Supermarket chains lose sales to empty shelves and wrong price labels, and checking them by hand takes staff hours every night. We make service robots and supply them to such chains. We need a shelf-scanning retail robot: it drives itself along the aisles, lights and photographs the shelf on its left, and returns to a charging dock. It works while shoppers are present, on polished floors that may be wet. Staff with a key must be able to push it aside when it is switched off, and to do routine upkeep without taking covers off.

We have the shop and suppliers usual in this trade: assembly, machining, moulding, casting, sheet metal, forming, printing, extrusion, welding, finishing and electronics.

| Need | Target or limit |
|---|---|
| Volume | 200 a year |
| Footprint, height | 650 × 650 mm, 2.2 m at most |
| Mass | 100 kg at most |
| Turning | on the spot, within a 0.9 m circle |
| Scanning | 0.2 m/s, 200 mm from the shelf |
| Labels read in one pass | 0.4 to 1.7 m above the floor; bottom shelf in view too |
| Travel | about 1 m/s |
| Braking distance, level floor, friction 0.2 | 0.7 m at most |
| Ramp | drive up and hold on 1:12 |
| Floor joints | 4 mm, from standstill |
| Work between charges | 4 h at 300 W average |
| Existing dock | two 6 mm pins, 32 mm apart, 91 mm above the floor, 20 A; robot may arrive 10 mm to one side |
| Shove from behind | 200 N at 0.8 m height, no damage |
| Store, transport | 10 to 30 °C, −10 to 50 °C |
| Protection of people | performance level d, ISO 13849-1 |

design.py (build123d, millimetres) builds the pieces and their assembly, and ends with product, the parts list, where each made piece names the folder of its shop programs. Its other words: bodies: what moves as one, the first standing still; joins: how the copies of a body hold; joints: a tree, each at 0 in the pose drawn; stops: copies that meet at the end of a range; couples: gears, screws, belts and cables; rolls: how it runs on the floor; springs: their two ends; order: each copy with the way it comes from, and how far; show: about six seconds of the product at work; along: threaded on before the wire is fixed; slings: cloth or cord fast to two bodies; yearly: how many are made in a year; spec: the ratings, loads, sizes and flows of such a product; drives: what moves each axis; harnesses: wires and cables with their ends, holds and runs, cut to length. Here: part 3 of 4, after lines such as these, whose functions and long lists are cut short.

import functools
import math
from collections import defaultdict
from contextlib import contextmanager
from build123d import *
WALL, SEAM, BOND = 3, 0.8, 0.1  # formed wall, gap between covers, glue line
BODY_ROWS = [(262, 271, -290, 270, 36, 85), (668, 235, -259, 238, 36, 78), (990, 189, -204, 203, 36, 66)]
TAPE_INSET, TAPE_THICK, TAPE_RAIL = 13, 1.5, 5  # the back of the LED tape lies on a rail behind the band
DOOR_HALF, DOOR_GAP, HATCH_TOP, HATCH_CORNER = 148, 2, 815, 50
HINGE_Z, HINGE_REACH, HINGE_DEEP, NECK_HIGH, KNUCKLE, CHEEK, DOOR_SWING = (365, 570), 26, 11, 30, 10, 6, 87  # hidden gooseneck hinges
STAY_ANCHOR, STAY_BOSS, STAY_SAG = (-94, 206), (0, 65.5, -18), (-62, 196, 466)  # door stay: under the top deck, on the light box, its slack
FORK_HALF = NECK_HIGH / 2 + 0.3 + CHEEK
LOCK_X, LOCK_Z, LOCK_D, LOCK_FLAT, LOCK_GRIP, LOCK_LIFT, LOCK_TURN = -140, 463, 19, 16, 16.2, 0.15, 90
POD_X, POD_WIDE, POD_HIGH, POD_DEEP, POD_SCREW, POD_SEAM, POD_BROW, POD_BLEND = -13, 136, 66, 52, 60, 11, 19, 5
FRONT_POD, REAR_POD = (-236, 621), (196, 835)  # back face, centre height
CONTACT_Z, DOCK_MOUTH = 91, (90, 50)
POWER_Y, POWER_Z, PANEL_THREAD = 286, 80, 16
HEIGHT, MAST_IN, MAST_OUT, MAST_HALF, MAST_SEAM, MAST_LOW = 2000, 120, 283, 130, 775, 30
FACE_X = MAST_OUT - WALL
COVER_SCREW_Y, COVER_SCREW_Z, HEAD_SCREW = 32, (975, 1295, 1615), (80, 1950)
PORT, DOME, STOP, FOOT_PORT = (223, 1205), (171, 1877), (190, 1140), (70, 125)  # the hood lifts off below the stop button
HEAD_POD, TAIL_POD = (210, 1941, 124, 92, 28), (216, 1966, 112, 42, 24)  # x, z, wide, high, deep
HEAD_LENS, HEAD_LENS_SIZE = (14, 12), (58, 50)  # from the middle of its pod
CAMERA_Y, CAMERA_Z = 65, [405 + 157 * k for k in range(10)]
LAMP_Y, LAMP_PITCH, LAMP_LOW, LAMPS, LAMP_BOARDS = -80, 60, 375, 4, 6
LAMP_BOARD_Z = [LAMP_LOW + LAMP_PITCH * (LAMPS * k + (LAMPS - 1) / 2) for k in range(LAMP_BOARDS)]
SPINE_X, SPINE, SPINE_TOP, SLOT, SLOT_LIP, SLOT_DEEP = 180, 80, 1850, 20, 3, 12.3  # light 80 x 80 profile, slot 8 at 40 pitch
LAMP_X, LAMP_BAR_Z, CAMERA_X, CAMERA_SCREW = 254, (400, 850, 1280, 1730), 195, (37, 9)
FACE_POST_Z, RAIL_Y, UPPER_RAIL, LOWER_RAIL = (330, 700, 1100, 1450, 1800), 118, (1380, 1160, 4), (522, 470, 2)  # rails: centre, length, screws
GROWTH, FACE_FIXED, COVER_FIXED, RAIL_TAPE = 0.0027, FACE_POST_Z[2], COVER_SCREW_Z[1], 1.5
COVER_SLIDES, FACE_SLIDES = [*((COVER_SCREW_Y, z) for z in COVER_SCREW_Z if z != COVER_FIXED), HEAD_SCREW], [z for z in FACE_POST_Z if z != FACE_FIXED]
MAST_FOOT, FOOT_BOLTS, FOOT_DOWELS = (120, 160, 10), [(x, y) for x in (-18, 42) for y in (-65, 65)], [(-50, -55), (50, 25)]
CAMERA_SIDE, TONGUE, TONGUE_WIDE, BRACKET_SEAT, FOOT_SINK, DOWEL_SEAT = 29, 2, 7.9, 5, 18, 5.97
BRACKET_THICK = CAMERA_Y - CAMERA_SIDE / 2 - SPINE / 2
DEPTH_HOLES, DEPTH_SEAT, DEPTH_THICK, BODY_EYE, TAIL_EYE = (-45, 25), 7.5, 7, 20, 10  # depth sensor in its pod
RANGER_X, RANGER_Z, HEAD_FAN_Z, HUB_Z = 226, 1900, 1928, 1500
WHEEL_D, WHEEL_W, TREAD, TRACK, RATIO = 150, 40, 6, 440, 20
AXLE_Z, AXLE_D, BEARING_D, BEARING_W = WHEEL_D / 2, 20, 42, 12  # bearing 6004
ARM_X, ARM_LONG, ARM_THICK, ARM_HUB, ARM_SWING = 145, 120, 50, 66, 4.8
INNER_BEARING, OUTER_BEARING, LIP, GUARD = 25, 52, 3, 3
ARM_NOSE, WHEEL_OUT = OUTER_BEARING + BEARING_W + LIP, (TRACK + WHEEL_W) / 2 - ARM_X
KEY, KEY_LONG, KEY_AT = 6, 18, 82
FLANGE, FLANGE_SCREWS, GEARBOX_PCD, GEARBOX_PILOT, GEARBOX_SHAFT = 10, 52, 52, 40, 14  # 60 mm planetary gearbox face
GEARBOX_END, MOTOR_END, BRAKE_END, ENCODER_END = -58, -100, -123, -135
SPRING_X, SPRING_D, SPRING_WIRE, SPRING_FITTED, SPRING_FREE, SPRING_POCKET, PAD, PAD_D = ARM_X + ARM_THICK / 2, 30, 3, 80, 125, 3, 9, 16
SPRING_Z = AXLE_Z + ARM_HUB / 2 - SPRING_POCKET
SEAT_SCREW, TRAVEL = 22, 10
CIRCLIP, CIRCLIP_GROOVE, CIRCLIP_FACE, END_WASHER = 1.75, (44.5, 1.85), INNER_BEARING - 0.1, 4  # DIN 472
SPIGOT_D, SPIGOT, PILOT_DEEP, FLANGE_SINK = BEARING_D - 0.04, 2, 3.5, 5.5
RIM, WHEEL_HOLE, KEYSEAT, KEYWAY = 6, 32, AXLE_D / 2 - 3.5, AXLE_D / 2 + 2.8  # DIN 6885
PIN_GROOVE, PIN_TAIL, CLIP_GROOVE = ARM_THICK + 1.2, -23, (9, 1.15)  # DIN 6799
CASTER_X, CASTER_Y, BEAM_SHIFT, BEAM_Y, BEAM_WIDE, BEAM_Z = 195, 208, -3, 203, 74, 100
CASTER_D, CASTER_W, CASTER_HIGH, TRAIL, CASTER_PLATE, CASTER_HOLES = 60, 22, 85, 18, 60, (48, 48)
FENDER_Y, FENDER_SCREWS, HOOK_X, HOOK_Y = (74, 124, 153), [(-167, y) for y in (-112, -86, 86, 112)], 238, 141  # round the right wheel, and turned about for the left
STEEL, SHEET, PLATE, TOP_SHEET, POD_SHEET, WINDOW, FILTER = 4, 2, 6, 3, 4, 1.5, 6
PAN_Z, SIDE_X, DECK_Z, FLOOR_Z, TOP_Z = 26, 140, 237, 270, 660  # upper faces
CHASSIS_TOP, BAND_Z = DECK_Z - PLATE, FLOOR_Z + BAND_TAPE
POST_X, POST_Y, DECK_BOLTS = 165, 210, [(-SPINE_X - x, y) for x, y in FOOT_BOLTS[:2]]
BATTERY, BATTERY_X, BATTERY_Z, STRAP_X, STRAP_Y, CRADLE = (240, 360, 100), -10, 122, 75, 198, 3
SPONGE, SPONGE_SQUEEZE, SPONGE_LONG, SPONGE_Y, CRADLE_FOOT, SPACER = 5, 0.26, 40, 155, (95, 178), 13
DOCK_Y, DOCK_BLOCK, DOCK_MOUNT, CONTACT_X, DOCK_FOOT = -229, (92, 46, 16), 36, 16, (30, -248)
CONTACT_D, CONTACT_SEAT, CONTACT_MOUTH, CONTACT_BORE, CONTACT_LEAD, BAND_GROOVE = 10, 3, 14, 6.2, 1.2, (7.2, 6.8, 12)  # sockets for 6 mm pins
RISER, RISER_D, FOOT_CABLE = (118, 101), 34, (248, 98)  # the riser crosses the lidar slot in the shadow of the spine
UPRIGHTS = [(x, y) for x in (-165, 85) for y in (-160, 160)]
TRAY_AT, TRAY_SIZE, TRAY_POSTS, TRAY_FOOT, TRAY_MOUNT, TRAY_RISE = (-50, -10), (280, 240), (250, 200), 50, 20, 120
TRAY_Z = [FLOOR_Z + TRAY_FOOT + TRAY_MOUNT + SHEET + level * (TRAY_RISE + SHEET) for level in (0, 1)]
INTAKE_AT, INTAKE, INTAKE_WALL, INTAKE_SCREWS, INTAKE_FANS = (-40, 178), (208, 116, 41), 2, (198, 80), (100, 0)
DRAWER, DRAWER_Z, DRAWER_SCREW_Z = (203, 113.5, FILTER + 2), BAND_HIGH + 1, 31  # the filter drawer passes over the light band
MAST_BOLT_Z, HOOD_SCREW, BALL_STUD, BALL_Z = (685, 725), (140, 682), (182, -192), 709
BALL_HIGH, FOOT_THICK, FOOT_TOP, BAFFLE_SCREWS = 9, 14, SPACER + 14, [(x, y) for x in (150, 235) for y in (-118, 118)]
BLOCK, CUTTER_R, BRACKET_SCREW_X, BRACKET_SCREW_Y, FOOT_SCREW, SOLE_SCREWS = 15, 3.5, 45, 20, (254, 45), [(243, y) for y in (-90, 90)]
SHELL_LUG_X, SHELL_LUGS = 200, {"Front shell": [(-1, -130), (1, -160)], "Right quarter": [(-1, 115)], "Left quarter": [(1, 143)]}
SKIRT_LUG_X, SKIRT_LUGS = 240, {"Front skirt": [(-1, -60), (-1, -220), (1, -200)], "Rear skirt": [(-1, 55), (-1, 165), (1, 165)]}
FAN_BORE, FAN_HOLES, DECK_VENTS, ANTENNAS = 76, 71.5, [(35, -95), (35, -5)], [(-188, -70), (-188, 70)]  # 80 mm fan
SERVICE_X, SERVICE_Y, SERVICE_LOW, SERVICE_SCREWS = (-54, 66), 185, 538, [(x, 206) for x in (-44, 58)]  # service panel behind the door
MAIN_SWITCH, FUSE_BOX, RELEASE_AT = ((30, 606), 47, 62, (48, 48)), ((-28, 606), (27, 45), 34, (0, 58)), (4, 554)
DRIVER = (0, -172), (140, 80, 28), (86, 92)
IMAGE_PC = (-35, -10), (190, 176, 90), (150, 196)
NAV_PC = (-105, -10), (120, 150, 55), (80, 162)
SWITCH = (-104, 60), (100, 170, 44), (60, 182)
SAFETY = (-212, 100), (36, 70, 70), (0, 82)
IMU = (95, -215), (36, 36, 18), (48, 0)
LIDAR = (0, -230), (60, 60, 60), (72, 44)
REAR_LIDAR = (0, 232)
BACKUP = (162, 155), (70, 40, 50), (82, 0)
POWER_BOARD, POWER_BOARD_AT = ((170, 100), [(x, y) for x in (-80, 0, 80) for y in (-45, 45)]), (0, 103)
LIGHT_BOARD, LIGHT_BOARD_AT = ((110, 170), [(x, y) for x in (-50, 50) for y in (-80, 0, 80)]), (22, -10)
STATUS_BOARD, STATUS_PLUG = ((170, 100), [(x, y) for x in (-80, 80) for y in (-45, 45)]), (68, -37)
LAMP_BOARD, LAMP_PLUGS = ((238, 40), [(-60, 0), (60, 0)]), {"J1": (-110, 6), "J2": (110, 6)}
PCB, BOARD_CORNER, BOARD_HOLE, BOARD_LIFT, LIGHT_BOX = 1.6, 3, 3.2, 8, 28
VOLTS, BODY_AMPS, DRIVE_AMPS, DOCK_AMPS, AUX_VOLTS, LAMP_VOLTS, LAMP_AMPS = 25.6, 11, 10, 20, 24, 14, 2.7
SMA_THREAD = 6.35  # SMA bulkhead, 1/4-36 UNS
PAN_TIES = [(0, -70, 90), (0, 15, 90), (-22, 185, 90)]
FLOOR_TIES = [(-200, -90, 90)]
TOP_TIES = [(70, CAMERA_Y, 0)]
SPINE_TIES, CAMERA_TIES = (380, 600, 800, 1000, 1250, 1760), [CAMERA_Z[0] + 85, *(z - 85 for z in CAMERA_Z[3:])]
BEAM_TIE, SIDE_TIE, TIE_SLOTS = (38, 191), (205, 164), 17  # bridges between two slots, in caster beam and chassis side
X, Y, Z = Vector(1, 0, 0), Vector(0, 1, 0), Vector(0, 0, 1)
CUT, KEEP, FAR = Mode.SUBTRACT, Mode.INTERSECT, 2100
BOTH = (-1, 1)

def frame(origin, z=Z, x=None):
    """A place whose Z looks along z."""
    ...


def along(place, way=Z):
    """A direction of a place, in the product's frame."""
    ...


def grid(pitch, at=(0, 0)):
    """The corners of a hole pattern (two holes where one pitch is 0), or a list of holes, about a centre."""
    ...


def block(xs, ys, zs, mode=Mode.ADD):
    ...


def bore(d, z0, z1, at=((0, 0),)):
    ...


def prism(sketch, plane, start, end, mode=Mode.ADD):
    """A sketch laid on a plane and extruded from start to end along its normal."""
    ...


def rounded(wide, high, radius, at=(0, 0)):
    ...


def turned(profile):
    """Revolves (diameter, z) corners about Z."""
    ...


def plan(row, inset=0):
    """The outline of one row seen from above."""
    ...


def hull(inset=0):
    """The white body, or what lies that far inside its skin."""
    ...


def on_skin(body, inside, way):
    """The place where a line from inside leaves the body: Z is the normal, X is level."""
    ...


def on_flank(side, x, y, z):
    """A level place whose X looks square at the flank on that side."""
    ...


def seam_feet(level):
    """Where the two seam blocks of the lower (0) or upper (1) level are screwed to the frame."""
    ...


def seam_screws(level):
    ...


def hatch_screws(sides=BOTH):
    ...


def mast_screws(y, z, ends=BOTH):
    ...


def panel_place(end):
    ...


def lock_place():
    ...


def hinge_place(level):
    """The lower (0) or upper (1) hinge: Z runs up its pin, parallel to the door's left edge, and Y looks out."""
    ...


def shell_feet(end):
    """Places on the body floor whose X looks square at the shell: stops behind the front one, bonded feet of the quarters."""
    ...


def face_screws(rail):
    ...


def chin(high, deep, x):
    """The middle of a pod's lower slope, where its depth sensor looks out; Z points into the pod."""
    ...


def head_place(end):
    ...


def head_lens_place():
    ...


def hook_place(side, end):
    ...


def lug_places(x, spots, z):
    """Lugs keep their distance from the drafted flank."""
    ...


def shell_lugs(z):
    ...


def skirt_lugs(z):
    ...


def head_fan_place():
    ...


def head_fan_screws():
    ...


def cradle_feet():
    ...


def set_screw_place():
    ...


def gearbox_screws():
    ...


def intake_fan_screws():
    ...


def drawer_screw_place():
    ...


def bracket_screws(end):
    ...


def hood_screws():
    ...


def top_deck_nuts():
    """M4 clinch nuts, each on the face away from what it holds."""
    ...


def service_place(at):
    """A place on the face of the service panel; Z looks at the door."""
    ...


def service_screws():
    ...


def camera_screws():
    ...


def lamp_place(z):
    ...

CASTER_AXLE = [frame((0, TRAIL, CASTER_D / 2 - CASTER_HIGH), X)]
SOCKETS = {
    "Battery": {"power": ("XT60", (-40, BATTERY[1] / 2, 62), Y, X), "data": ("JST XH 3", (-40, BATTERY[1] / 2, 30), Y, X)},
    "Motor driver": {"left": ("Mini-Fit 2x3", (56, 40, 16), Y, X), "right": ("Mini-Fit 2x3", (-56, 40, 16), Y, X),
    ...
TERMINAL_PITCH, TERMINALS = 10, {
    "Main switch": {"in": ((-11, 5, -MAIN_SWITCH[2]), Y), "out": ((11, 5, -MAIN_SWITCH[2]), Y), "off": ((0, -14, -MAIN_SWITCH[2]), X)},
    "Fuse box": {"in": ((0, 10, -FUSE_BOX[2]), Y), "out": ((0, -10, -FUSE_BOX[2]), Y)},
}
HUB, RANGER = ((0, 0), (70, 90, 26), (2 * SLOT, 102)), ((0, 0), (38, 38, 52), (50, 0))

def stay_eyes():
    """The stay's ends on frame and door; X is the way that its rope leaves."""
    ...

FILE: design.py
def make_door_stay():
    """A cord lanyard, slack while the door is shut."""
    fixed, moving = stay_eyes()
    spots = [fixed * Pos(6, 0, 1), fixed * Pos(20, 0, 1), Pos(STAY_SAG), Pos(STAY_SAG) * Pos(35, 0), moving * Pos(14, 0, 30), moving * Pos(14, 0, 1), moving * Pos(6, 0, 1)]
    with BuildPart() as p:
        with BuildLine() as rope:
            FilletPolyline(*(spot.position for spot in spots), radius=6)
        with BuildSketch(Plane(spots[0].position, z_dir=along(fixed, X))) as section:
            Circle(0.9)
        sweep(section.sketch, rope.line)
        for eye in (fixed, moving):
            prism(rounded(12, 8, 3.9, (2, 0)), Plane(eye), 0, 1)
            bore(4.3, 0, 1, [eye])
    return p.part


def make_antenna():
    with BuildPart() as p:
        turned([(0, -12), (SMA_THREAD, -12), (SMA_THREAD, 0), (13, 0), (13, 25), (8, 105), (0, 107)])
    return p.part


def make_led_tape():
    with BuildPart() as p:
        prism(plan(BODY_ROWS[0], TAPE_INSET - TAPE_THICK), Plane.XY, 2, 10)
        prism(plan(BODY_ROWS[0], TAPE_INSET), Plane.XY, 2, 10, CUT)
        block((0, FAR), (-MAST_HALF - 10, MAST_HALF + 10), (0, FAR), CUT)
    return p.part


def lamp_spots():
    return [(LAMP_PITCH * (k - (LAMPS - 1) / 2), 0) for k in range(LAMPS)]


def make_lamp_optic():
    with BuildPart() as p:
        prism(rounded(LAMP_PITCH * (LAMPS - 1) + 24, 24, 5), Plane.XY, 19, 20.5)
        with Locations(lamp_spots()):
            Cone(6, 11, 19, align=(Align.CENTER, Align.CENTER, Align.MIN))
        bore(8, 0, 5, lamp_spots())
    return p.part


# ---------------------------------------------------------------- Places, in the order of assembly

# Machine screws that pass through a plastic piece, or enter its inserts, are ordered with a nylon locking patch (DIN 267-28) and go in dry
# "glue" is solvent cement from ABS to ABS, methacrylate on nylon and metal, and their own adhesive on pads and tape
# The covers are formed over raised tools, so their inside is the true face. The frame is their bonding fixture: lugs, feet, hooks, sockets
# and posts go on it first, and each cover is glued onto them with shims in its seams. The hinge halves cure in line on one 4 mm rod.
AT, BODIES, JOINS, STEPS = defaultdict(list), defaultdict(list, frame=["Chassis floor-1"]), [], [[]]
JOINTS, STOPS, SPRINGS, COUPLES, DRIVES, ROLLERS = [], [], [], [], [], []
HOME = Location()


def xyz(v):
    return [round(c, 4) + 0 for c in Vector(v)]


def copy(piece, place, body=None):
    AT[piece].append(place)
    name = f"{piece}-{len(AT[piece])}"
    if body:
        BODIES[body].append(name)
    return name


def step(names, way=Z, travel=300, path=None):
    how = {"path": [xyz(move) for move in path]} if path else {"from": xyz(way), "travel": travel}
    STEPS[-1].append({"put": names, **(how if STEPS[-1] else {})})


def put(piece, *places, way=None, travel=300, path=None, body=None, **joins):
    """Adds copies, each coming down its own Z unless a way is given. joins: kind=copy or kind=[copies]."""
    ways = defaultdict(list)
    for place in places or [HOME]:
        name = copy(piece, place, body)
        ways[tuple(xyz(along(place) if way is None else way))].append(name)
        JOINS.extend([name, other, kind] for kind, others in joins.items() for other in ([others] if isinstance(others, str) else others))
    for direction, names in ways.items():
        step(names, direction, travel, path)
    return name


def fasten(piece, places, lift=0, travel=40, **more):
    """Screws, nuts and inserts, seated that far up the Z of each place."""
    return put(piece, *(place * Pos(0, 0, lift) for place in places), travel=travel, **more)


@contextmanager
def bench(name, **how):
    """What is put inside is built aside, and then goes in as one."""
    STEPS.append([])
    yield
    steps = STEPS.pop()
    first = not STEPS[-1]
    STEPS[-1].append({"group": name, "steps": steps})
    STEPS[-1].append({"put": ["@" + name]}) if first else step(["@" + name], **how)


def above(points, z, place=HOME):
    return [place * Pos(x, y, z) for x, y in points]


def below(points, z, place=HOME):
    return [spot * Rot(180, 0, 0) for spot in above(points, z, place)]


def put_unit(piece, spec, z, screw="Button screw M4x8"):
    put(piece, Pos(*spec[0], z))
    fasten(screw, above(grid(spec[2], spec[0]), z + 3))


def put_board(piece, board, at, z):
    holes = above(grid(board[1], at), z)
    fasten("Board spacer", holes)
    put(piece, Pos(*at, z + BOARD_LIFT))
    fasten("Cap screw M3x14", holes, BOARD_LIFT + PCB)


def put_ties(ties, z):
    places = [Location((x, y, z), (0, 0, turn)) for x, y, turn in ties]
    fasten("Tie mount", places)
    fasten("Button screw M4x8", places, 3)


def put_depth_sensor(place):
    put("Depth sensor", place, path=[along(place) * 8, along(place, Z + Y) * 60])
    fasten("Tapping screw 2.9x13", above([(x, 0) for x in DEPTH_HOLES], DEPTH_SEAT + DEPTH_THICK, place), travel=15)


def put_lugs(piece, x, spots, z):
    """Each goes under its deck with its insert in it."""
    for place in lug_places(x, sum(spots.values(), []), z):
        with bench(f"{piece.lower()} {len(AT[piece]) + 1}", way=-Z, travel=30):
            fasten("Insert M4", [place], press=put(piece, place))


def lugs_of(cover, piece, spots):
    owners = [name for name, places in spots.items() for _ in places]
    return [f"{piece}-{k}" for k, name in enumerate(owners, 1) if name == cover]


def put_intake():
    place, high = Pos(*INTAKE_AT, FLOOR_Z), INTAKE[2]
    with bench("intake", travel=450):
        box = put("Intake box", place)
        fasten("Insert M4", above(intake_fan_screws(), high, place) + below(grid(INTAKE_SCREWS), 0, place) + [place * drawer_screw_place()], press=box)
        put("Fan", *above(grid(INTAKE_FANS), high, place))
        fasten("Cap screw M4x30", above(intake_fan_screws(), high + 25, place))
    fasten("Button screw M4x12", below(grid(INTAKE_SCREWS), -PLATE, place))
    with bench("filter drawer", way=Y):
        put("Filter drawer", place)
        put("Air filter", place * Pos(0, 0, DRAWER_Z + 2))
    fasten("Thumb screw", [place * drawer_screw_place()], WALL)


def put_status_panel(end, cover, body=None):
    which, place = "Front" if end < 0 else "Rear", panel_place(end)
    with bench(which.lower() + " light box", way=-along(place), travel=60):
        box = put(which + " light box", place, body=body, glue=cover)
        put("Status board", place * Location((0, 0, -LIGHT_BOX - PCB), (0, 0, 90 + 90 * end)), way=-along(place), body=body)
        fasten("Tapping screw 2.9x9.5", below(grid(STATUS_BOARD[1]), -LIGHT_BOX - PCB, place), body=body)
    put(which + " status lens", way=Y * end, body=body, glue=box)

def put_door(quarter):
    """The service door: two hidden hinges on the left quarter, and a cam lock."""
    hinges, lock = [hinge_place(level) for level in (0, 1)], lock_place()
    for which, place in zip(("Lower", "Upper"), hinges):
        put(which + " hinge fork", place, way=along(place, -Y), travel=40, glue=quarter)
    with bench("door", way=along(hinges[0], -X)):
        door = put("Door", body="door")
        put_status_panel(1, door, "door")
        fasten("Insert M4", stay_eyes()[1:], body="door", press="Rear light box-1")
        put("Hinge neck", *hinges, way=along(hinges[0], -Y), body="door", glue=door)
        put("Lock plate", lock * Pos(0, 0, -LOCK_LIFT - WALL - BOND), way=-along(lock), body="door", glue=door)
        put("Tie mount", on_skin(hull(WALL + BOND), (DOOR_HALF - 14, 0, 480), Y) * frame((0, 0, 0), -Z, Y), body="door", glue=door)
        barrel = put("Lock barrel", lock, body="door")
        fasten("Lock nut", [lock], 2 - LOCK_LIFT - 2 * WALL - BOND, way=-along(lock), body="door")
        cam = put("Lock cam", lock, way=-along(lock), body="lock")
    fasten("Cap screw M4x50", hinges, FORK_HALF, travel=60)
    fasten("Lock nut M4", [place * Rot(180, 0, 0) for place in hinges], FORK_HALF, travel=9)

    JOINTS.append({"name": "door", "type": "hinge", "on": "frame", "moves": "door", "at": xyz(hinges[0].position), "axis": xyz(-along(hinges[0])),
                   "range": [0, DOOR_SWING], "after": {"lock": LOCK_TURN}, "holds_by": "hand"})
    JOINTS.append({"name": "lock", "type": "hinge", "on": "door", "moves": "lock", "at": xyz(lock.position), "axis": xyz(along(lock)), "range": [0, LOCK_TURN], "holds_by": [barrel, cam]})
    STOPS.append({"joint": "door", "at": 0, "between": [door, "Door tab-1"]})


def put_panel_part(piece, place, panel=WALL):
    put(piece, place, travel=60)
    fasten("Panel nut", below([(0, 0)], -panel, place), travel=30)


def put_service_panel():
    with bench("service panel", path=[Z * -10, Y * 300]):
        fasten("Clinch nut M4", [screw * frame((0, 0, -TOP_SHEET), -Z) for screw in service_screws()], press=put("Service panel"))
        put("Main switch", service_place(MAIN_SWITCH[0]))
        put("Fuse box", service_place(FUSE_BOX[0]))
        fasten("Button screw M4x10", service_screws(), 3)
        put_panel_part("Release button", service_place(RELEASE_AT), TOP_SHEET)
    fasten("Button screw M4x10", below(SERVICE_SCREWS, TOP_Z - 2 * TOP_SHEET))


def put_caster(name, place):
    swivel, wheel = name + " swivel", name + " caster"
    put("Caster pad", place, way=-Z)
    parts = [copy("Caster plate", place), copy("Caster fork", place, swivel), copy("Caster wheel", place, wheel)]
    step(parts, -Z)
    fasten("Button screw M6x25", below(grid(CASTER_HOLES), -2.5, place))
    JOINTS.append({"name": swivel, "type": "hinge", "on": "frame", "moves": swivel, "at": xyz(place.position), "axis": [0, 0, 1]})
    JOINTS.append({"name": wheel, "type": "hinge", "on": swivel, "moves": wheel, "at": xyz((place * CASTER_AXLE[0]).position), "axis": [1, 0, 0]})
    ROLLERS.append([wheel, parts[2]])


def drive_place(side):
    return frame((side * ARM_X, 0, AXLE_Z), X * side, -Y)


def put_drive(name, side):
    """One sprung drive: pivot, arm, bearings, axle, wheel, gearmotor and spring."""
    hub, out = drive_place(side), X * side
    arm, wheel, rotor = name + " arm", name + " wheel", name + " rotor"
    pivot, spring, keyed = hub * Pos(-ARM_LONG, 0), Pos(side * SPRING_X, 0), hub * Rot(0, 0, 180)
    put("Pivot pin", pivot)
    fasten("Lock nut M10", below([(0, 0)], SIDE_X - STEEL - ARM_X, pivot))
    droop = put("Stop pad", spring * Pos(0, 0, PAN_Z), way=out, glue="Chassis floor-1")
    with bench(name + " drive", way=out):
        link = put("Swing arm", hub, body=arm)
        fasten("Pivot bush", above([(0, 0)], ARM_THICK, pivot) + below([(0, 0)], 0, pivot), body=arm, press=link)

        def put_bearing(z):
            rings = [copy("Bearing outer ring", hub * Pos(0, 0, z), arm), copy("Bearing inner ring", hub * Pos(0, 0, z), wheel)]
            step(rings, out)
            JOINS.append([rings[1], axle, "press"])

        with bench(name + " axle", way=-out):
            axle = put("Axle", keyed, body=wheel)
            put_bearing(INNER_BEARING)
            put("Bearing spacer", hub * Pos(0, 0, INNER_BEARING + BEARING_W), body=wheel)
            put_bearing(OUTER_BEARING)
        put("Bearing circlip", hub * Pos(0, 0, CIRCLIP_FACE - CIRCLIP), way=-out, body=arm, snap=link)
        put("Thread guard", hub * Pos(0, 0, ARM_NOSE), body=wheel)
        put("Wheel key", keyed * frame((KEYSEAT, 0, KEY_AT), X, Z), body=wheel)
        with bench(wheel, way=out):
            tyre = put("Tyre", hub, body=wheel, overmould=put("Wheel hub", keyed, body=wheel))
        put("Wheel washer", hub * Pos(0, 0, WHEEL_OUT), body=wheel)
        fasten("Button screw M8x20", [hub], WHEEL_OUT + END_WASHER, body=wheel, glue=axle)  # threadlocker
        with bench(name + " gearmotor", way=-out):
            bodies = {"Gearbox": arm, "Gearbox output": wheel, "Motor stator": arm, "Motor rotor": rotor, "Motor brake": arm, "Motor encoder": arm}
            motor = {piece: copy(piece, keyed if body == wheel else hub, body) for piece, body in bodies.items()}
            step(list(motor.values()))
            put("Motor flange", hub, body=arm)
            fasten("Cap screw M5x12", [hub * place for place in gearbox_screws()], -FLANGE_SINK, body=arm)
        fasten("Cap screw M5x20", below(grid((FLANGE_SCREWS, FLANGE_SCREWS)), -FLANGE, hub), body=arm)
        fasten("Set screw M5x6", [hub * set_screw_place()], GEARBOX_SHAFT / 2 + 6, body=wheel, glue=axle)  # threadlocker
    put("Pivot clip", pivot * Location((0, 0, PIN_GROOVE), (0, 0, 90 * side)), way=Z, travel=30)
    coil = put("Suspension spring", spring * Pos(0, 0, SPRING_Z))
    with bench(name + " spring seat"):
        bump = put("Stop pad", spring * Pos(0, 0, SPRING_Z + TRAVEL), way=-Z, glue=put("Spring seat", spring * Pos(0, 0, CHASSIS_TOP)))
    fasten("Button screw M4x8", above(grid((0, 2 * SEAT_SCREW)), CHASSIS_TOP + 3, spring))

    JOINTS.append({"name": arm, "type": "hinge", "on": "frame", "moves": arm, "at": [side * SPRING_X, ARM_LONG, AXLE_Z], "axis": [-1, 0, 0], "range": [-ARM_SWING, ARM_SWING]})
    JOINTS.append({"name": wheel, "type": "hinge", "on": arm, "moves": wheel, "at": [side * (ARM_X + OUTER_BEARING), 0, AXLE_Z], "axis": [1, 0, 0]})
    JOINTS.append({"name": rotor, "type": "hinge", "on": arm, "moves": rotor, "at": [side * (ARM_X + GEARBOX_END), 0, AXLE_Z], "axis": [1, 0, 0]})
    STOPS.extend([{"joint": arm, "at": -ARM_SWING, "between": [link, droop]}, {"joint": arm, "at": ARM_SWING, "between": [link, bump]}])
    SPRINGS.append({"copy": coil, "from": ["frame", [side * SPRING_X, 0, SPRING_Z + SPRING_FITTED]], "to": [arm, [side * SPRING_X, 0, SPRING_Z]]})
    COUPLES.append({"follows": rotor, "drive": wheel, "ratio": RATIO, "between": [motor["Motor rotor"], motor["Gearbox output"]], "unit": True})
    DRIVES.append({"joint": wheel, "by": [motor["Motor stator"], motor["Motor rotor"]], "rated": 5, "peak": 12, "speed": 760, "brake": True})
    ROLLERS.append([wheel, tyre])


def on_spine(way, across, z):
    """A place on the spine's face that looks along way; its Y runs up the slots."""
    return frame(Vector(SPINE_X, 0, z) + way * SPINE / 2, way, Z.cross(way)) * Pos(across, 0)


def camera_place(z):
    return frame((SPINE_X, SPINE / 2, z), Y, X)


def body_pod_place(end):
    back, z = FRONT_POD if end < 0 else REAR_POD
    return Location((POD_X, back, z), (0, 0, 90 + 90 * end))


def put_rail(which, end, rail, cover):
    place = frame((FACE_X, end * (MAST_HALF - WALL - RAIL_TAPE), rail[0]), Z * end, -X)
    put(which + " face rail", place, way=Y * -end, glue=put(which + " rail tape", place, way=Y * -end, glue=cover))


def door_tabs():
    return [on_skin(hull(WALL + BOND), (-DOOR_HALF, 0, z), Y) for z in HINGE_Z]


def build_base():
    pan = put("Chassis floor", Pos(0, 0, PAN_Z))
    sides = [put("Chassis side", Rot(0, 0, turn), weld=pan) for turn in (0, 180)]  # MIG fillets
    for turn in (0, 180):
        beam = Location((0, BEAM_SHIFT, BEAM_Z), (0, 0, turn))
        put("Caster beam", beam, way=along(beam, Y), weld=sides)
    put("Motor driver", Pos(*DRIVER[0], PAN_Z), way=-Y)
    fasten("Button screw M4x8", above(grid(DRIVER[2], DRIVER[0]), PAN_Z + 3))
    for name, side in (("left", 1), ("right", -1)):
        put_drive(name, side)
        for row, end in (("front", -1), ("rear", 1)):
            put_caster(f"{row} {name}", Pos(side * CASTER_X, BEAM_SHIFT + end * CASTER_Y, CASTER_HIGH))

    for turn in (0, 180):
        fender = Location((0, 0, PAN_Z), (0, 0, turn))
        put("Fender", fender, way=along(fender, -X))
        fasten("Button screw M5x10", below(FENDER_SCREWS, -STEEL, fender))
    put("Dock bracket", way=-Y)
    fasten("Button screw M4x8", above(grid((2 * DOCK_FOOT[0], 0), (0, DOCK_FOOT[1])), PAN_Z + STEEL))
    dock, mounts, contacts = frame((0, DOCK_Y - 15, CONTACT_Z), -Y, X), grid((2 * DOCK_MOUNT, 0)), grid((2 * CONTACT_X, 0))
    with bench("dock block", way=-Y):
        put("Dock block", dock)
        for place in above(contacts, 0, dock):
            fasten("Contact band", [place], BAND_GROOVE[1] + 0.1, snap=put("Dock contact", place))
        fasten("Thin nut M5", below(contacts, 0, dock))
        fasten("Lock nut M5", below(contacts, -3.8, dock))  # the ring terminal lies between the two nuts
        put("Dock mount", *above(mounts, -15, dock), way=Y)
    fasten("Lock nut M4", below(mounts, -15 - STEEL, dock), travel=12)
    put_board("Power board", POWER_BOARD, POWER_BOARD_AT, PAN_Z)
    put_ties(PAN_TIES, PAN_Z)

    straps = grid((2 * STRAP_X, 2 * STRAP_Y))
    with bench("battery tray"):
        tray = put("Battery tray", Pos(0, 0, BATTERY_Z))
        fasten("Clinch standoff M6x16", below(cradle_feet(), BATTERY_Z), way=Z, press=tray)
        fasten("Clinch nut M6", below(straps, BATTERY_Z - CRADLE), press=tray)
    fasten("Button screw M6x16", below(cradle_feet(), BEAM_Z))
    # With the skirts off, its plugs pulled and the two front straps unscrewed, the battery slides out by its grip, over the dock block
    put("Battery", Pos(BATTERY_X, 0, BATTERY_Z))
    for k, (x, y) in enumerate(straps, 1):
        strap = Location((x, 0, BATTERY_Z), (0, 0, 180 * (y < 0)))
        with bench(f"battery strap {k}"):
            put("Battery pad", strap * Pos(0, SPONGE_Y, BATTERY[2] - SPONGE * SPONGE_SQUEEZE), way=-Z, glue=put("Battery strap", strap))
    fasten("Button screw M6x12", above(straps, BATTERY_Z + CRADLE))
    with bench("base deck"):
        put("Base deck", Pos(0, 0, DECK_Z))
        put("Lidar", *below([REAR_LIDAR], CHASSIS_TOP))
        fasten("Button screw M4x8", below(grid(LIDAR[2], REAR_LIDAR), CHASSIS_TOP - 3))
        put_lugs("Skirt lug", SKIRT_LUG_X, SKIRT_LUGS, CHASSIS_TOP)
        fasten("Hex screw M4x12", skirt_lugs(DECK_Z))  # in service, a flat spanner reaches these through the lidar slot
    fasten("Button screw M8x20", above(DECK_BOLTS, DECK_Z))
    fasten("Lock nut M8", below(DECK_BOLTS, CHASSIS_TOP - STEEL), path=[Z * -40, X * -POST_X])


def build_mast():
    foot, cores = Pos(SPINE_X, 0, DECK_Z), grid((2 * SLOT, 2 * SLOT))
    hub = on_spine(-Y, 0, HUB_Z)
    hub_screws, ties = above(grid(HUB[2]), 0, hub), [on_spine(-Y, -SLOT, z) for z in SPINE_TIES] + [on_spine(Y, SLOT, z) for z in CAMERA_TIES]
    cameras, blocks = [on_spine(Y, SLOT, z) for z in CAMERA_Z], [on_spine(-X, -SLOT, z) for z in COVER_SCREW_Z]
    lamps, posts = [on_spine(X, -SLOT, z) for z in LAMP_BAR_Z], [on_spine(X, SLOT, z) for z in FACE_POST_Z]
    with bench("mast"):
        put("Spine", foot * Pos(0, 0, MAST_FOOT[2]))
        plate = put("Mast foot", foot, way=-Z)
        fasten("Countersunk screw M8x30", below(cores, 0, foot))
        put("Dowel", *above(FOOT_DOWELS, -PLATE, foot), way=-Z, press=plate)
        nuts = [(size, place) for size, places in (("M4", hub_screws + ties), ("M5", cameras + blocks + lamps + posts), ("M8", mast_bolts())) for place in places]
        for size, place in sorted(nuts, key=lambda nut: nut[1].position.Z):
            put("Slot nut " + size, place, way=Z, travel=round(SPINE_TOP + 20 - place.position.Z))
        for k, z in enumerate(CAMERA_Z):
            with bench(f"camera {k + 1}", way=Y):
                put("Camera bracket", camera_place(z))
                put("Shelf camera", camera_place(z) * Pos(CAMERA_X - SPINE_X, 0, BRACKET_THICK))
                fasten("Cap screw M3x16", below(camera_screws(), 0, camera_place(z)))
        fasten("Cap screw M5x16", cameras, BRACKET_SEAT)
        with bench("lamp bar", way=X):
            put("Lamp bar")
            for z in LAMP_BOARD_Z:
                board = put("Lamp board", lamp_place(z))
                fasten("Button screw M3x6", above(grid(LAMP_BOARD[1]), PCB, lamp_place(z)))
                put("Lamp optic", lamp_place(z) * Pos(0, 0, PCB), glue=board)
        fasten("Cap screw M5x12", lamps, 3)
        fasten("Face post", posts)
        put("USB hub", hub)
        fasten("Tie mount", [place * Rot(0, 0, 90) for place in ties])
        fasten("Button screw M4x12", hub_screws + ties, 3)
        for z in COVER_SCREW_Z:
            with bench(f"cover block at {z}", way=-X):
                fasten("Insert M3", mast_screws(COVER_SCREW_Y, z), -WALL - BOND, press=put("Cover block", Pos(0, 0, z)))
        fasten("Cap screw M5x16", blocks, 6)
        ranger, fan = frame((RANGER_X, 0, RANGER_Z), X, Y), head_fan_screws()
        put("Head bracket")
        fasten("Button screw M8x20", above(cores, SPINE_TOP + TOP_SHEET - DECK_Z, foot))
        with bench("fan duct", way=-X):
            duct = put("Fan duct")
            fasten("Insert M3", mast_screws(*HEAD_SCREW), -WALL - BOND, press=duct)
            fasten("Insert M4", fan, -TOP_SHEET, press=duct)
        put("Fan", head_fan_place(), way=Z)
        fasten("Cap screw M4x35", fan, 25)
        put("Shelf ranger", ranger)
        fasten("Button screw M3x8", above(grid(RANGER[2]), 3, ranger))
    fasten("Cap screw M8x35", above(FOOT_BOLTS, MAST_FOOT[2], foot))
    fasten("Lock nut M8", below(FOOT_BOLTS[:2], -PLATE - STEEL, foot) + below(FOOT_BOLTS[2:], -PLATE, foot), travel=25)
    put("Cable grommet", Pos(*FOOT_CABLE, DECK_Z), travel=30)
    with bench("foot cover", way=X):
        cover = put("Foot cover")
        fasten("Clinch nut M4", above(SOLE_SCREWS, PAN_Z + PLATE + SHEET), press=cover)
        put("Foot face", way=X, glue=cover)
        put_panel_part("Port camera", frame((MAST_OUT, *FOOT_PORT), X, Y), WALL + SHEET)
    fasten("Button screw M4x8", above([(FOOT_SCREW[0], end * FOOT_SCREW[1]) for end in BOTH], DECK_Z + SHEET))
    fasten("Button screw M4x12", below(SOLE_SCREWS, PAN_Z))


def mast_bolts():
    return [on_spine(-X, side * SLOT, z) for side in BOTH for z in MAST_BOLT_Z]


def build_body():
    posts, corners = grid((2 * POST_X, 2 * POST_Y)), grid(TRAY_POSTS, TRAY_AT)
    put("Post", *above(posts, DECK_Z))
    put("Cable sleeve", Pos(*RISER, DECK_Z))
    with bench("body frame", path=[Z * 45, X * -600]):
        floor = put("Body floor", Pos(0, 0, FLOOR_Z))
        put("Upright", *above(UPRIGHTS, FLOOR_Z))
        fasten("Button screw M8x20", below(UPRIGHTS, FLOOR_Z - PLATE))
        fasten("Tray foot", above(corners, FLOOR_Z))
        fasten("Tray mount", above(corners, FLOOR_Z + TRAY_FOOT))
        beds = {which: put(which + " band tape", Pos(0, 0, FLOOR_Z), travel=450, glue=floor) for which in ("Front", "Rear")}
        rails = [put(which + " tape rail", Pos(0, 0, BAND_Z), travel=450, glue=bed) for which, bed in beds.items()]
        put("LED tape", Pos(0, 0, BAND_Z), travel=450, glue=rails)
        for which, bed in beds.items():
            put(which + " light band", Pos(0, 0, BAND_Z), travel=450, glue=bed)
        put_intake()
    fasten("Cap screw M8x55", above(posts, FLOOR_Z), travel=70)
    for place in below(posts, CHASSIS_TOP - STEEL):
        put("Lock nut M8", place, path=[Z * -40, X * place.position.X])
    for piece, spec in (("Lidar", LIDAR), ("Inertial sensor", IMU), ("Safety relay", SAFETY), ("Brake supply", BACKUP)):
        put_unit(piece, spec, FLOOR_Z)
    put_ties(FLOOR_TIES, FLOOR_Z)
    for k, (foot, screw) in enumerate(zip(seam_feet(0), seam_screws(0)), 1):
        with bench(f"lower seam block {k}"):
            fasten("Insert M3", [screw], -WALL - 2 * BOND, press=put("Lower seam block", foot))
    fasten("Button screw M4x20", seam_feet(0), FOOT_THICK)
    feet = shell_feet(-1) + shell_feet(1)
    fasten("Spacer", feet)
    put("Shell foot", *feet)
    fasten("Foot sleeve", feet, FOOT_TOP)
    fasten("Cap screw M6x35", feet, FOOT_TOP + 1)  # in service, the rear two are undone through the open door
    put("Mast baffle", Pos(0, 0, FLOOR_Z), way=X)
    fasten("Button screw M4x12", above(BAFFLE_SCREWS, FLOOR_Z + PLATE))
    put("Cable grommet", Pos(*FOOT_CABLE, FLOOR_Z + PLATE), travel=30)

    with bench("lower tray"):
        fasten("Clinch nut M4", below(grid(IMAGE_PC[2], IMAGE_PC[0]), TRAY_Z[0] - SHEET), press=put("Tray", Pos(*TRAY_AT, TRAY_Z[0])))
    fasten("Tray post", above(corners, TRAY_Z[0]))
    toes, heels = (grid((IMAGE_PC[2][0], 0), (IMAGE_PC[0][0], IMAGE_PC[0][1] + end * IMAGE_PC[2][1] / 2)) for end in BOTH)
    fasten("Shoulder screw", above(toes, TRAY_Z[0]))
    with bench("upper tray"):
        tray = put("Tray", Pos(*TRAY_AT, TRAY_Z[1]))
        fasten("Clinch nut M4", below(grid(NAV_PC[2], NAV_PC[0]), TRAY_Z[1] - SHEET), press=tray)
        fasten("Clinch nut M3", below(grid(LIGHT_BOARD[1], LIGHT_BOARD_AT), TRAY_Z[1] - SHEET), press=tray)
    fasten("Button screw M6x12", above(corners, TRAY_Z[1]))
    put_unit("Navigation computer", NAV_PC, TRAY_Z[1])
    put("Image computer", Pos(*IMAGE_PC[0], TRAY_Z[0]), way=Y, travel=420)  # the way that it takes through the door in service
    fasten("Button screw M4x8", above(heels, TRAY_Z[0] + 3))
    put_board("Light board", LIGHT_BOARD, LIGHT_BOARD_AT, TRAY_Z[1])

    under = TOP_Z - TOP_SHEET
    with bench("top deck", path=[Z * 80, X * -600]):
        fasten("Clinch nut M4", top_deck_nuts(), press=put("Top deck"))
        for end, which in ((-1, "Front"), (1, "Rear")):
            put(which + " sensor bracket", way=Z * end)
            fasten("Button screw M4x10", above(bracket_screws(end), TOP_Z + POD_SHEET) if end > 0 else below(bracket_screws(end), under - POD_SHEET))
            put(which + " edge trim", Pos(0, 0, TOP_Z), travel=30)
            place = body_pod_place(end)
            ears = [place * frame((side * POD_SCREW, 0, 12), Y) for side in BOTH]
            with bench(which.lower() + " pod", way=Y * end):
                fasten("Insert M4", ears, press=put("Body pod", place))
                put_depth_sensor(place * chin(POD_HIGH, POD_DEEP, BODY_EYE))
            fasten("Button screw M4x10", ears if end < 0 else ears[1:], POD_SHEET)
        put("Pod brace")
        fasten("Button screw M4x14", ears[:1], 2 * POD_SHEET)
        put_lugs("Shell lug", SHELL_LUG_X, SHELL_LUGS, under)
        fasten("Button screw M4x10", shell_lugs(TOP_Z))
        for k, (foot, screw) in enumerate(zip(seam_feet(1), seam_screws(1)), 1):
            with bench(f"upper seam block {k}", way=-Z):
                seam = put("Upper seam block", foot)
                fasten("Insert M3", [screw], -WALL - 2 * BOND, press=seam)
                fasten("Insert M4", [foot], press=seam)
        fasten("Button screw M4x10", seam_feet(1), TOP_SHEET)
        put_unit("Network switch", SWITCH, TOP_Z)
        put_ties(TOP_TIES, TOP_Z)
        fasten("Antenna", above(ANTENNAS, TOP_Z))
        fasten("Bulkhead nut", below(ANTENNAS, under))
        studs = grid((2 * BALL_STUD[0], 0), (0, BALL_STUD[1]))
        fasten("Hood post", above(studs, TOP_Z))
        fasten("Nut M5", below(studs, under))
        fasten("Ball stud", above(studs, BALL_Z - BALL_HIGH))
    fasten("Button screw M8x20", [Pos(*xy, TOP_Z + POD_SHEET * (xy == UPRIGHTS[2])) for xy in UPRIGHTS])
    fasten("Button screw M8x12", mast_bolts(), TOP_SHEET)
    put_service_panel()


def build_covers():
    for end, which in ((-1, "Front"), (1, "Rear")):
        with bench(which.lower() + " mast cover", way=Y * end):
            cover, head = put(which + " mast cover"), head_place(end)
            put_rail("Upper", end, UPPER_RAIL, cover)
            with bench(which.lower() + " head pod", way=Y * end):
                if end < 0:
                    shell, lens = put("Head pod", head, glue=cover), head * head_lens_place()
                    put_depth_sensor(head * chin(*HEAD_POD[3:], HEAD_LENS[0]))
                    put("Head camera", lens, way=Y)
                    fasten("Tapping screw 2.9x9.5", below(grid((44, 0)), -14.5, lens))
                    put("Head window", lens, glue=shell)
                else:
                    put("Tail pod", head, glue=cover)
                    put_depth_sensor(head * chin(*TAIL_POD[3:], TAIL_EYE))
            put_panel_part("Port camera", frame((PORT[0], end * MAST_HALF, PORT[1]), Y * end, X))
            if end < 0:
                put_panel_part("Dome camera", frame((DOME[0], -MAST_HALF, DOME[1]), -Y, X))
            else:
                put_panel_part("Stop button", frame((STOP[0], MAST_HALF, STOP[1]), Y, X))
    with bench("optical face", way=X):
        face = put("Optical face")
        for y, z in ((CAMERA_Y, sum(CAMERA_Z) / len(CAMERA_Z)), (LAMP_Y, sum(LAMP_BOARD_Z) / LAMP_BOARDS)):
            put("Window strip", frame((FACE_X, y, z), -X, Z), glue=face)
        for end, which in ((-1, "front"), (1, "rear")):
            with bench(which + " cheek", way=-X):
                put_rail("Lower", end, LOWER_RAIL, put("Mast cheek", Pos(0, end * (MAST_HALF - WALL / 2))))
        fasten("Face shoulder screw M3", face_screws(LOWER_RAIL), -WALL)
    fasten("Button screw M5x10", [frame((MAST_OUT, SLOT, FACE_FIXED), X)])
    fasten("Face shoulder screw M5", [frame((FACE_X, SLOT, z), X) for z in FACE_SLIDES])
    fasten("Face shoulder screw M3", face_screws(UPPER_RAIL), -WALL)

    for end, name in ((-1, "Front skirt"), (1, "Rear skirt")):
        hooks = [put("Skirt hook", hook_place(side, end), way=Y * end, travel=25) for side in BOTH]
        with bench(name.lower(), way=Y * end, travel=400):
            skirt = put(name, glue=[*hooks, *lugs_of(name, "Skirt lug", SKIRT_LUGS)])
            put("Dock bezel" if end < 0 else "Button bezel", way=Y * -end, glue=skirt)
            if end > 0:
                put_panel_part("Power button", frame((0, POWER_Y, POWER_Z), Y))

    def put_shell(name, peg=None, feet=()):
        shell = put(name, glue=[*feet, *lugs_of(name, "Shell lug", SHELL_LUGS)])
        if peg:
            put(peg, way=-X, travel=40, glue=shell)
        return shell

    with bench("rear shell", way=Y, travel=400):
        left = put_shell("Left quarter", "Rear peg block", ["Shell foot-4"])
        put_door(left)
        with bench("right quarter", way=along(lock_place(), X)):
            right = put_shell("Right quarter", feet=["Shell foot-3"])
            put("Door tab", *door_tabs(), way=-Y, travel=30, glue=right)
            put("Door keeper", lock_place(), way=-Y, travel=30, glue=right)
    STEPS[-1].append({"put": [copy("Door stay", HOME)], "in_place": "threaded"})
    for eye, body in zip(stay_eyes(), (None, "door")):
        fasten("Button screw M4x8", [eye], 1, travel=15, body=body, linked="Door stay-1")
    with bench("front shell", way=-Y, travel=400):
        put_shell("Front shell", "Front peg block")
    fasten("Cover screw M3x8", seam_screws(0) + seam_screws(1))

    mounts = []
    for k, (side, which) in enumerate(((-1, "Right"), (1, "Left")), 1):
        mounts.append(put("Hood socket", on_flank(side, *BALL_STUD, BALL_Z), travel=30, snap=f"Ball stud-{k}"))
        with bench(which.lower() + " hatch post", way=Y, travel=60):
            mounts.append(put(which + " hatch post"))
            fasten("Insert M4", hatch_screws([side]), -WALL - BOND, press=mounts[-1])
    fasten("Button screw M4x10", hood_screws(), 4)
    with bench("hood", path=[Z * 215, X * -600]):
        put_status_panel(-1, put("Hood", glue=mounts))
    put("Hatch", way=Y)
    fasten("Button screw M4x10", hatch_screws())
    fasten("Cover screw M3x8", mast_screws(COVER_SCREW_Y, COVER_FIXED))
    fasten("Cover shoulder screw M3", [place for y, z in COVER_SLIDES for place in mast_screws(y, z)], -WALL - BOND)


build_base()
build_mast()
build_body()
build_covers()


# ---------------------------------------------------------------- Wiring
# Supply rails
#   BAT     battery, 25.6 V (20 to 29.2), 30 A fuse in the pack. It goes straight to the main switch behind the door, and on to the fuse box
#   BODY    fuse box, 15 A, to the main relay
#   MOTIVE  fuse box, 15 A, to the drive relay
#   DOCK    20 A through the dock relay, the main switch's second pole and a 25 A fuse; 11 A of it are left for the battery with both computers running
#   KEEP24  from BODY or DOCK, each through a 1 A fuse and a diode, for the power board's supervisor, its relay coils and the power button
#   DRIVE   drive relay, after precharge, 25.6 V, 10 A; it stays on through every stop, so CAN and odometry run on
#   +24V    main relay, 25.6 V, 11 A; the light board splits it into IMAGE24 (7 A), NAV24 and NET24 (3 A each), for units with wide-range inputs
#   REG24   step-down converter on the light board, 24 V at most, 3.5 A; fused apart as FAN24 (1 A), HUB24 (1 A) and AUX24 (coloured lights, 2 A)
#   SAFE24  main relay, 25.6 V, 2 A fuse, for safety relay, both lidars and the brake supply's charger
#   BACKUP  the brake supply's own cells, 24 V, 0.6 A for an hour, whatever the state of the battery
#   LAMP+   step-down converter on the light board, 14 V, 2.7 A at most
#   PoE comes from the switch; USB from the computers, and from the hub, which makes its 5 V from HUB24
# Drivers and inputs
#   motors, brakes, encoders   motor driver; motor and encoder leads. CAN reaches it by the riser and base harnesses
#   stop button, both lidars   safety relay; camera and riser harnesses, lidar safety lead. HALT ramps the drives down at 1.2 m/s2; at standstill, or after
#                              1.1 s, STO_A and STO_B cut their torque and close the brakes. STO_OK reports back, and a fault bars the restart
#   lidar fields               the safety relay reads both wheels' encoders and picks one of four fields by speed and direction: fast, slow,
#                              turning, and the bare outline for creeping or driving away. So it docks, and backs off from what stopped it.
#                              It allows 1 m/s forward and 0.3 m/s in reverse. From HALT on it holds the field for 2 s, whatever the encoders say;
#   release button             behind the locked door, in series with the main switch's auxiliary contact, which is closed only at 0. Held there,
#                              it puts BACKUP on RELEASE, which lifts both brakes through the driver's diodes. Release lead, riser and base harnesses
#   power button               supervisor; button lead. A press starts the robot, or resets the safety relay after the stop button; a long
#                              press, or a low battery, shuts the computers down over CAN before the main relay opens
#   battery's BMS              charge, current and temperature on CAN; riser harness
#   dock                       it probes with 24 V, limited to 0.3 A. That feeds the supervisor, which closes the dock relay, and wakes a BMS that
#                              has cut off; the charger gives its full current once it sees the battery
#   shelf cameras              network switch; camera harness
#   other cameras and sensors  computers and USB hub; mast harness, USB and network cables
#   lamps, lights, beeper      transistors of the light board; lamp, status and band leads
#   fans                       FAN24; fan harness, mast harness

HARNESSES = []
PATCH, USB, COAX = {"kind": "Cat6 slim patch cable", "d": 3.8}, {"kind": "USB cable", "d": 3.5, "amps": 0.5}, {"kind": "RG316 coax", "d": 2.5}


def place_of(name):
    piece, number = name.rsplit("-", 1)
    return AT[piece][int(number) - 1]


def socket(name, which="usb", **more):
    plug, at, out, row = SOCKETS[name.rsplit("-", 1)[0]][which]
    place = place_of(name)
    return {"on": name, "by": plug, "at": xyz((place * Pos(at)).position), "out": xyz(along(place, out)), "row": xyz(along(place, row)), **more}


def terminal(name, which):
    (at, row), place = TERMINALS[name.rsplit("-", 1)[0]][which], place_of(name)
    return {"on": name, "by": "ferrule", "at": xyz((place * Pos(at)).position), "out": xyz(along(place, -Z)), "row": xyz(along(place, row)), "pitch": TERMINAL_PITCH}


def header(board, ref, **more):
    return {"board": board, "ref": ref, **more}


def lead(name, at, out):
    return {"on": name, "by": "lead", "at": xyz(at), "out": xyz(out)}


def tie(name, at, way=Z):
    return {"tie": name, "at": xyz(at), "along": xyz(way)}


def saddle(number, bundle):
    """A tie on a tie mount, round a bundle of that diameter."""
    place = AT["Tie mount"][number - 1]
    return tie(f"Tie mount-{number}", (place * Pos(0, 0, 6 + bundle / 2)).position, along(place, X))


def on_upright(number, side, z, bundle):
    return tie(f"Upright-{number}", Vector(*UPRIGHTS[number - 1], z) + side * (15 + bundle / 2))


def taped(name, at, way=Z):
    return {"by": "tape", "on": name, "at": xyz(at), "along": xyz(way)}


def grommet(number):
    return {"by": f"Cable grommet-{number}", "at": xyz(AT["Cable grommet"][number - 1].position - Z * PLATE / 2), "along": [0, 0, 1]}


def under_beam(side, bundle):
    return tie("Caster beam-1", (side * BEAM_TIE[0], BEAM_TIE[1] + BEAM_SHIFT, BEAM_Z - bundle / 2), Y)


def cores(a, b, size, amps, nets, colours, pins=None):
    """Single wires between like pins of two ends."""
    pins = pins or range(1, len(nets) + 1)
    return [[net, f"{a}.{pin}", f"{b}.{pin}", f"{size} {colour}", amps] for net, colour, pin in zip(nets, colours.split(), pins)]


def multicore(kind, d, a, b, amps, nets):
    colours = "white brown green yellow grey pink blue red black violet grey-pink red-blue".split()  # DIN 47100
    return {"kind": kind, "d": d, "from": a, "to": b, "cores": [[net, str(pin), str(pin), colours[pin - 1], amps] for pin, net in enumerate(nets, 1)]}


def ready(kind, a="a", b="b"):
    return {**kind, "from": a, "to": b}


def harness(name, after, ends, holds, runs, **strands):
    HARNESSES.append({"name": name, "after": after, "ends": ends, "holds": holds, "runs": runs, **strands})


def link(name, after, a, way, b, cover=None, **strands):
    """One cable from end a to end b. Its way is lengths, points and holds."""
    holds = {f"tie {k}": stop for k, stop in enumerate((stop for stop in way if isinstance(stop, dict)), 1)}
    names = iter(holds)
    via = ["a", *(next(names) if isinstance(stop, dict) else stop for stop in way), "b"]
    harness(name, after, {"a": a, "b": b}, holds, [{"via": via, "cover": cover} if cover else via], **strands)

POWER, LIGHT = "Power board-1", "Light board-1"
CAN, RGB = ["CAN_H", "CAN_L", "GND"], ["AUX24", "RED", "GREEN", "BLUE"]
TRACKS, TORQUE_OFF = ["LEFT_A", "LEFT_B", "RIGHT_A", "RIGHT_B"], ["STO_A", "STO_OK", "STO_B", "HALT"]
DRIVER_NETS, SAFETY_NETS = ["CAN_H", "CAN_L", "GND", "RELEASE", *TORQUE_OFF, *TRACKS], ["SAFE24", "START", "GND", "RELEASE", *TORQUE_OFF, *TRACKS]
LIDAR_NETS, BACKUP_NETS = ["OSSD1", "OSSD2", "FIELD_A1", "FIELD_A2", "FIELD_B1", "FIELD_B2"], ["SAFE24", "GND", "RELEASE", "GND"]
CAN_CABLE, CONTROL_CABLE = ("3x0.14 screened twisted cable", 3.6), ("4x0.25 control cable", 4.3)
DRIVE_CABLE, LIDAR_CABLE = ("12x0.14 screened twisted cable", 6.3), ("8x0.14 control cable", 4.8)


def wire_base():
    for k, (name, s) in enumerate((("left", 1), ("right", -1)), 1):
        motor, encoder = f"Motor stator-{k}", f"Motor encoder-{k}"
        link(f"{name.title()} motor lead", POWER, lead(motor, (s * 56, -26, 60), -Y), [115, [s * 66, -72, 56]], socket("Motor driver-1", name), "braid",
             wires=cores("a", "b", "AWG18 silicone", 6, [f"{name}_{phase}" for phase in "UVW"], "yellow green blue")
             + cores("a", "b", "AWG24 silicone", 0.3, [name + "_BRAKE+", name + "_BRAKE-"], "red black", (4, 5)))
        link(f"{name.title()} encoder lead", POWER, lead(encoder, (s * 18, -16, 65), -Y), [130, [s * 30, -72, 60]], socket("Motor driver-1", name + " sense", keyed="colour"),
             cables=[multicore("8x0.08 screened robot cable", 4, "a", "b", 0.05, [f"{name}_{net}" for net in ("5V", "0V", "A", "B", "HALL1", "HALL2", "HALL3", "TEMP")])])
    ring = lambda k, s: {"on": f"Dock contact-{k}", "by": "ring M5", "at": [s * CONTACT_X, DOCK_Y - 12, CONTACT_Z], "out": [0, 0, -1], "row": [0, 1, 0]}
    harness("Base", "Tie mount-1",
            {"minus": ring(1, -1), "plus": ring(2, 1), "supply": socket("Motor driver-1", "power"), "driver": socket("Motor driver-1", "control"),
             "dock": header(POWER, "J2"), "drive": header(POWER, "J5"), "control": header(POWER, "J7", keyed="label")},
            {"fork": {"at": [0, -205, 64], "along": [0, 1, 0]}, "front": saddle(1, 12), "middle": saddle(2, 12)},
            [["minus", 49, "fork"], ["plus", 49, "fork"], ["fork", 146, [0, -125, 62], "front", 88, "middle"], ["supply", 56, "front"], ["driver", 56, "front"],
             ["middle", 105, [-8, 42, 60], [-12, 52, 84], "dock"], ["middle", 85, [8, 44, 55], [11, 51, 72], "drive"], ["middle", 250, [22, 48, 56], [48, 64, 90], "control"]],
            wires=[["GND", "minus.1", "dock.1", "AWG12 silicone black", DOCK_AMPS], ["DOCK", "plus.1", "dock.2", "AWG12 silicone red", DOCK_AMPS],
                   *cores("drive", "supply", "AWG16 silicone", DRIVE_AMPS, ["GND", "DRIVE"], "black red")],
            cables=[multicore(*DRIVE_CABLE, "control", "driver", 0.6, DRIVER_NETS)])
    link("Button lead", "Tie mount-1", header(POWER, "J3"), [75, [-22, 158, 62], saddle(3, 3), 160, [-40, 225, 50], [-20, 240, 75]], socket("Power button-1", "contact"), "twisted",
         wires=cores("a", "b", "AWG24", 0.1, ["KEEP24", "START"], "red white"))
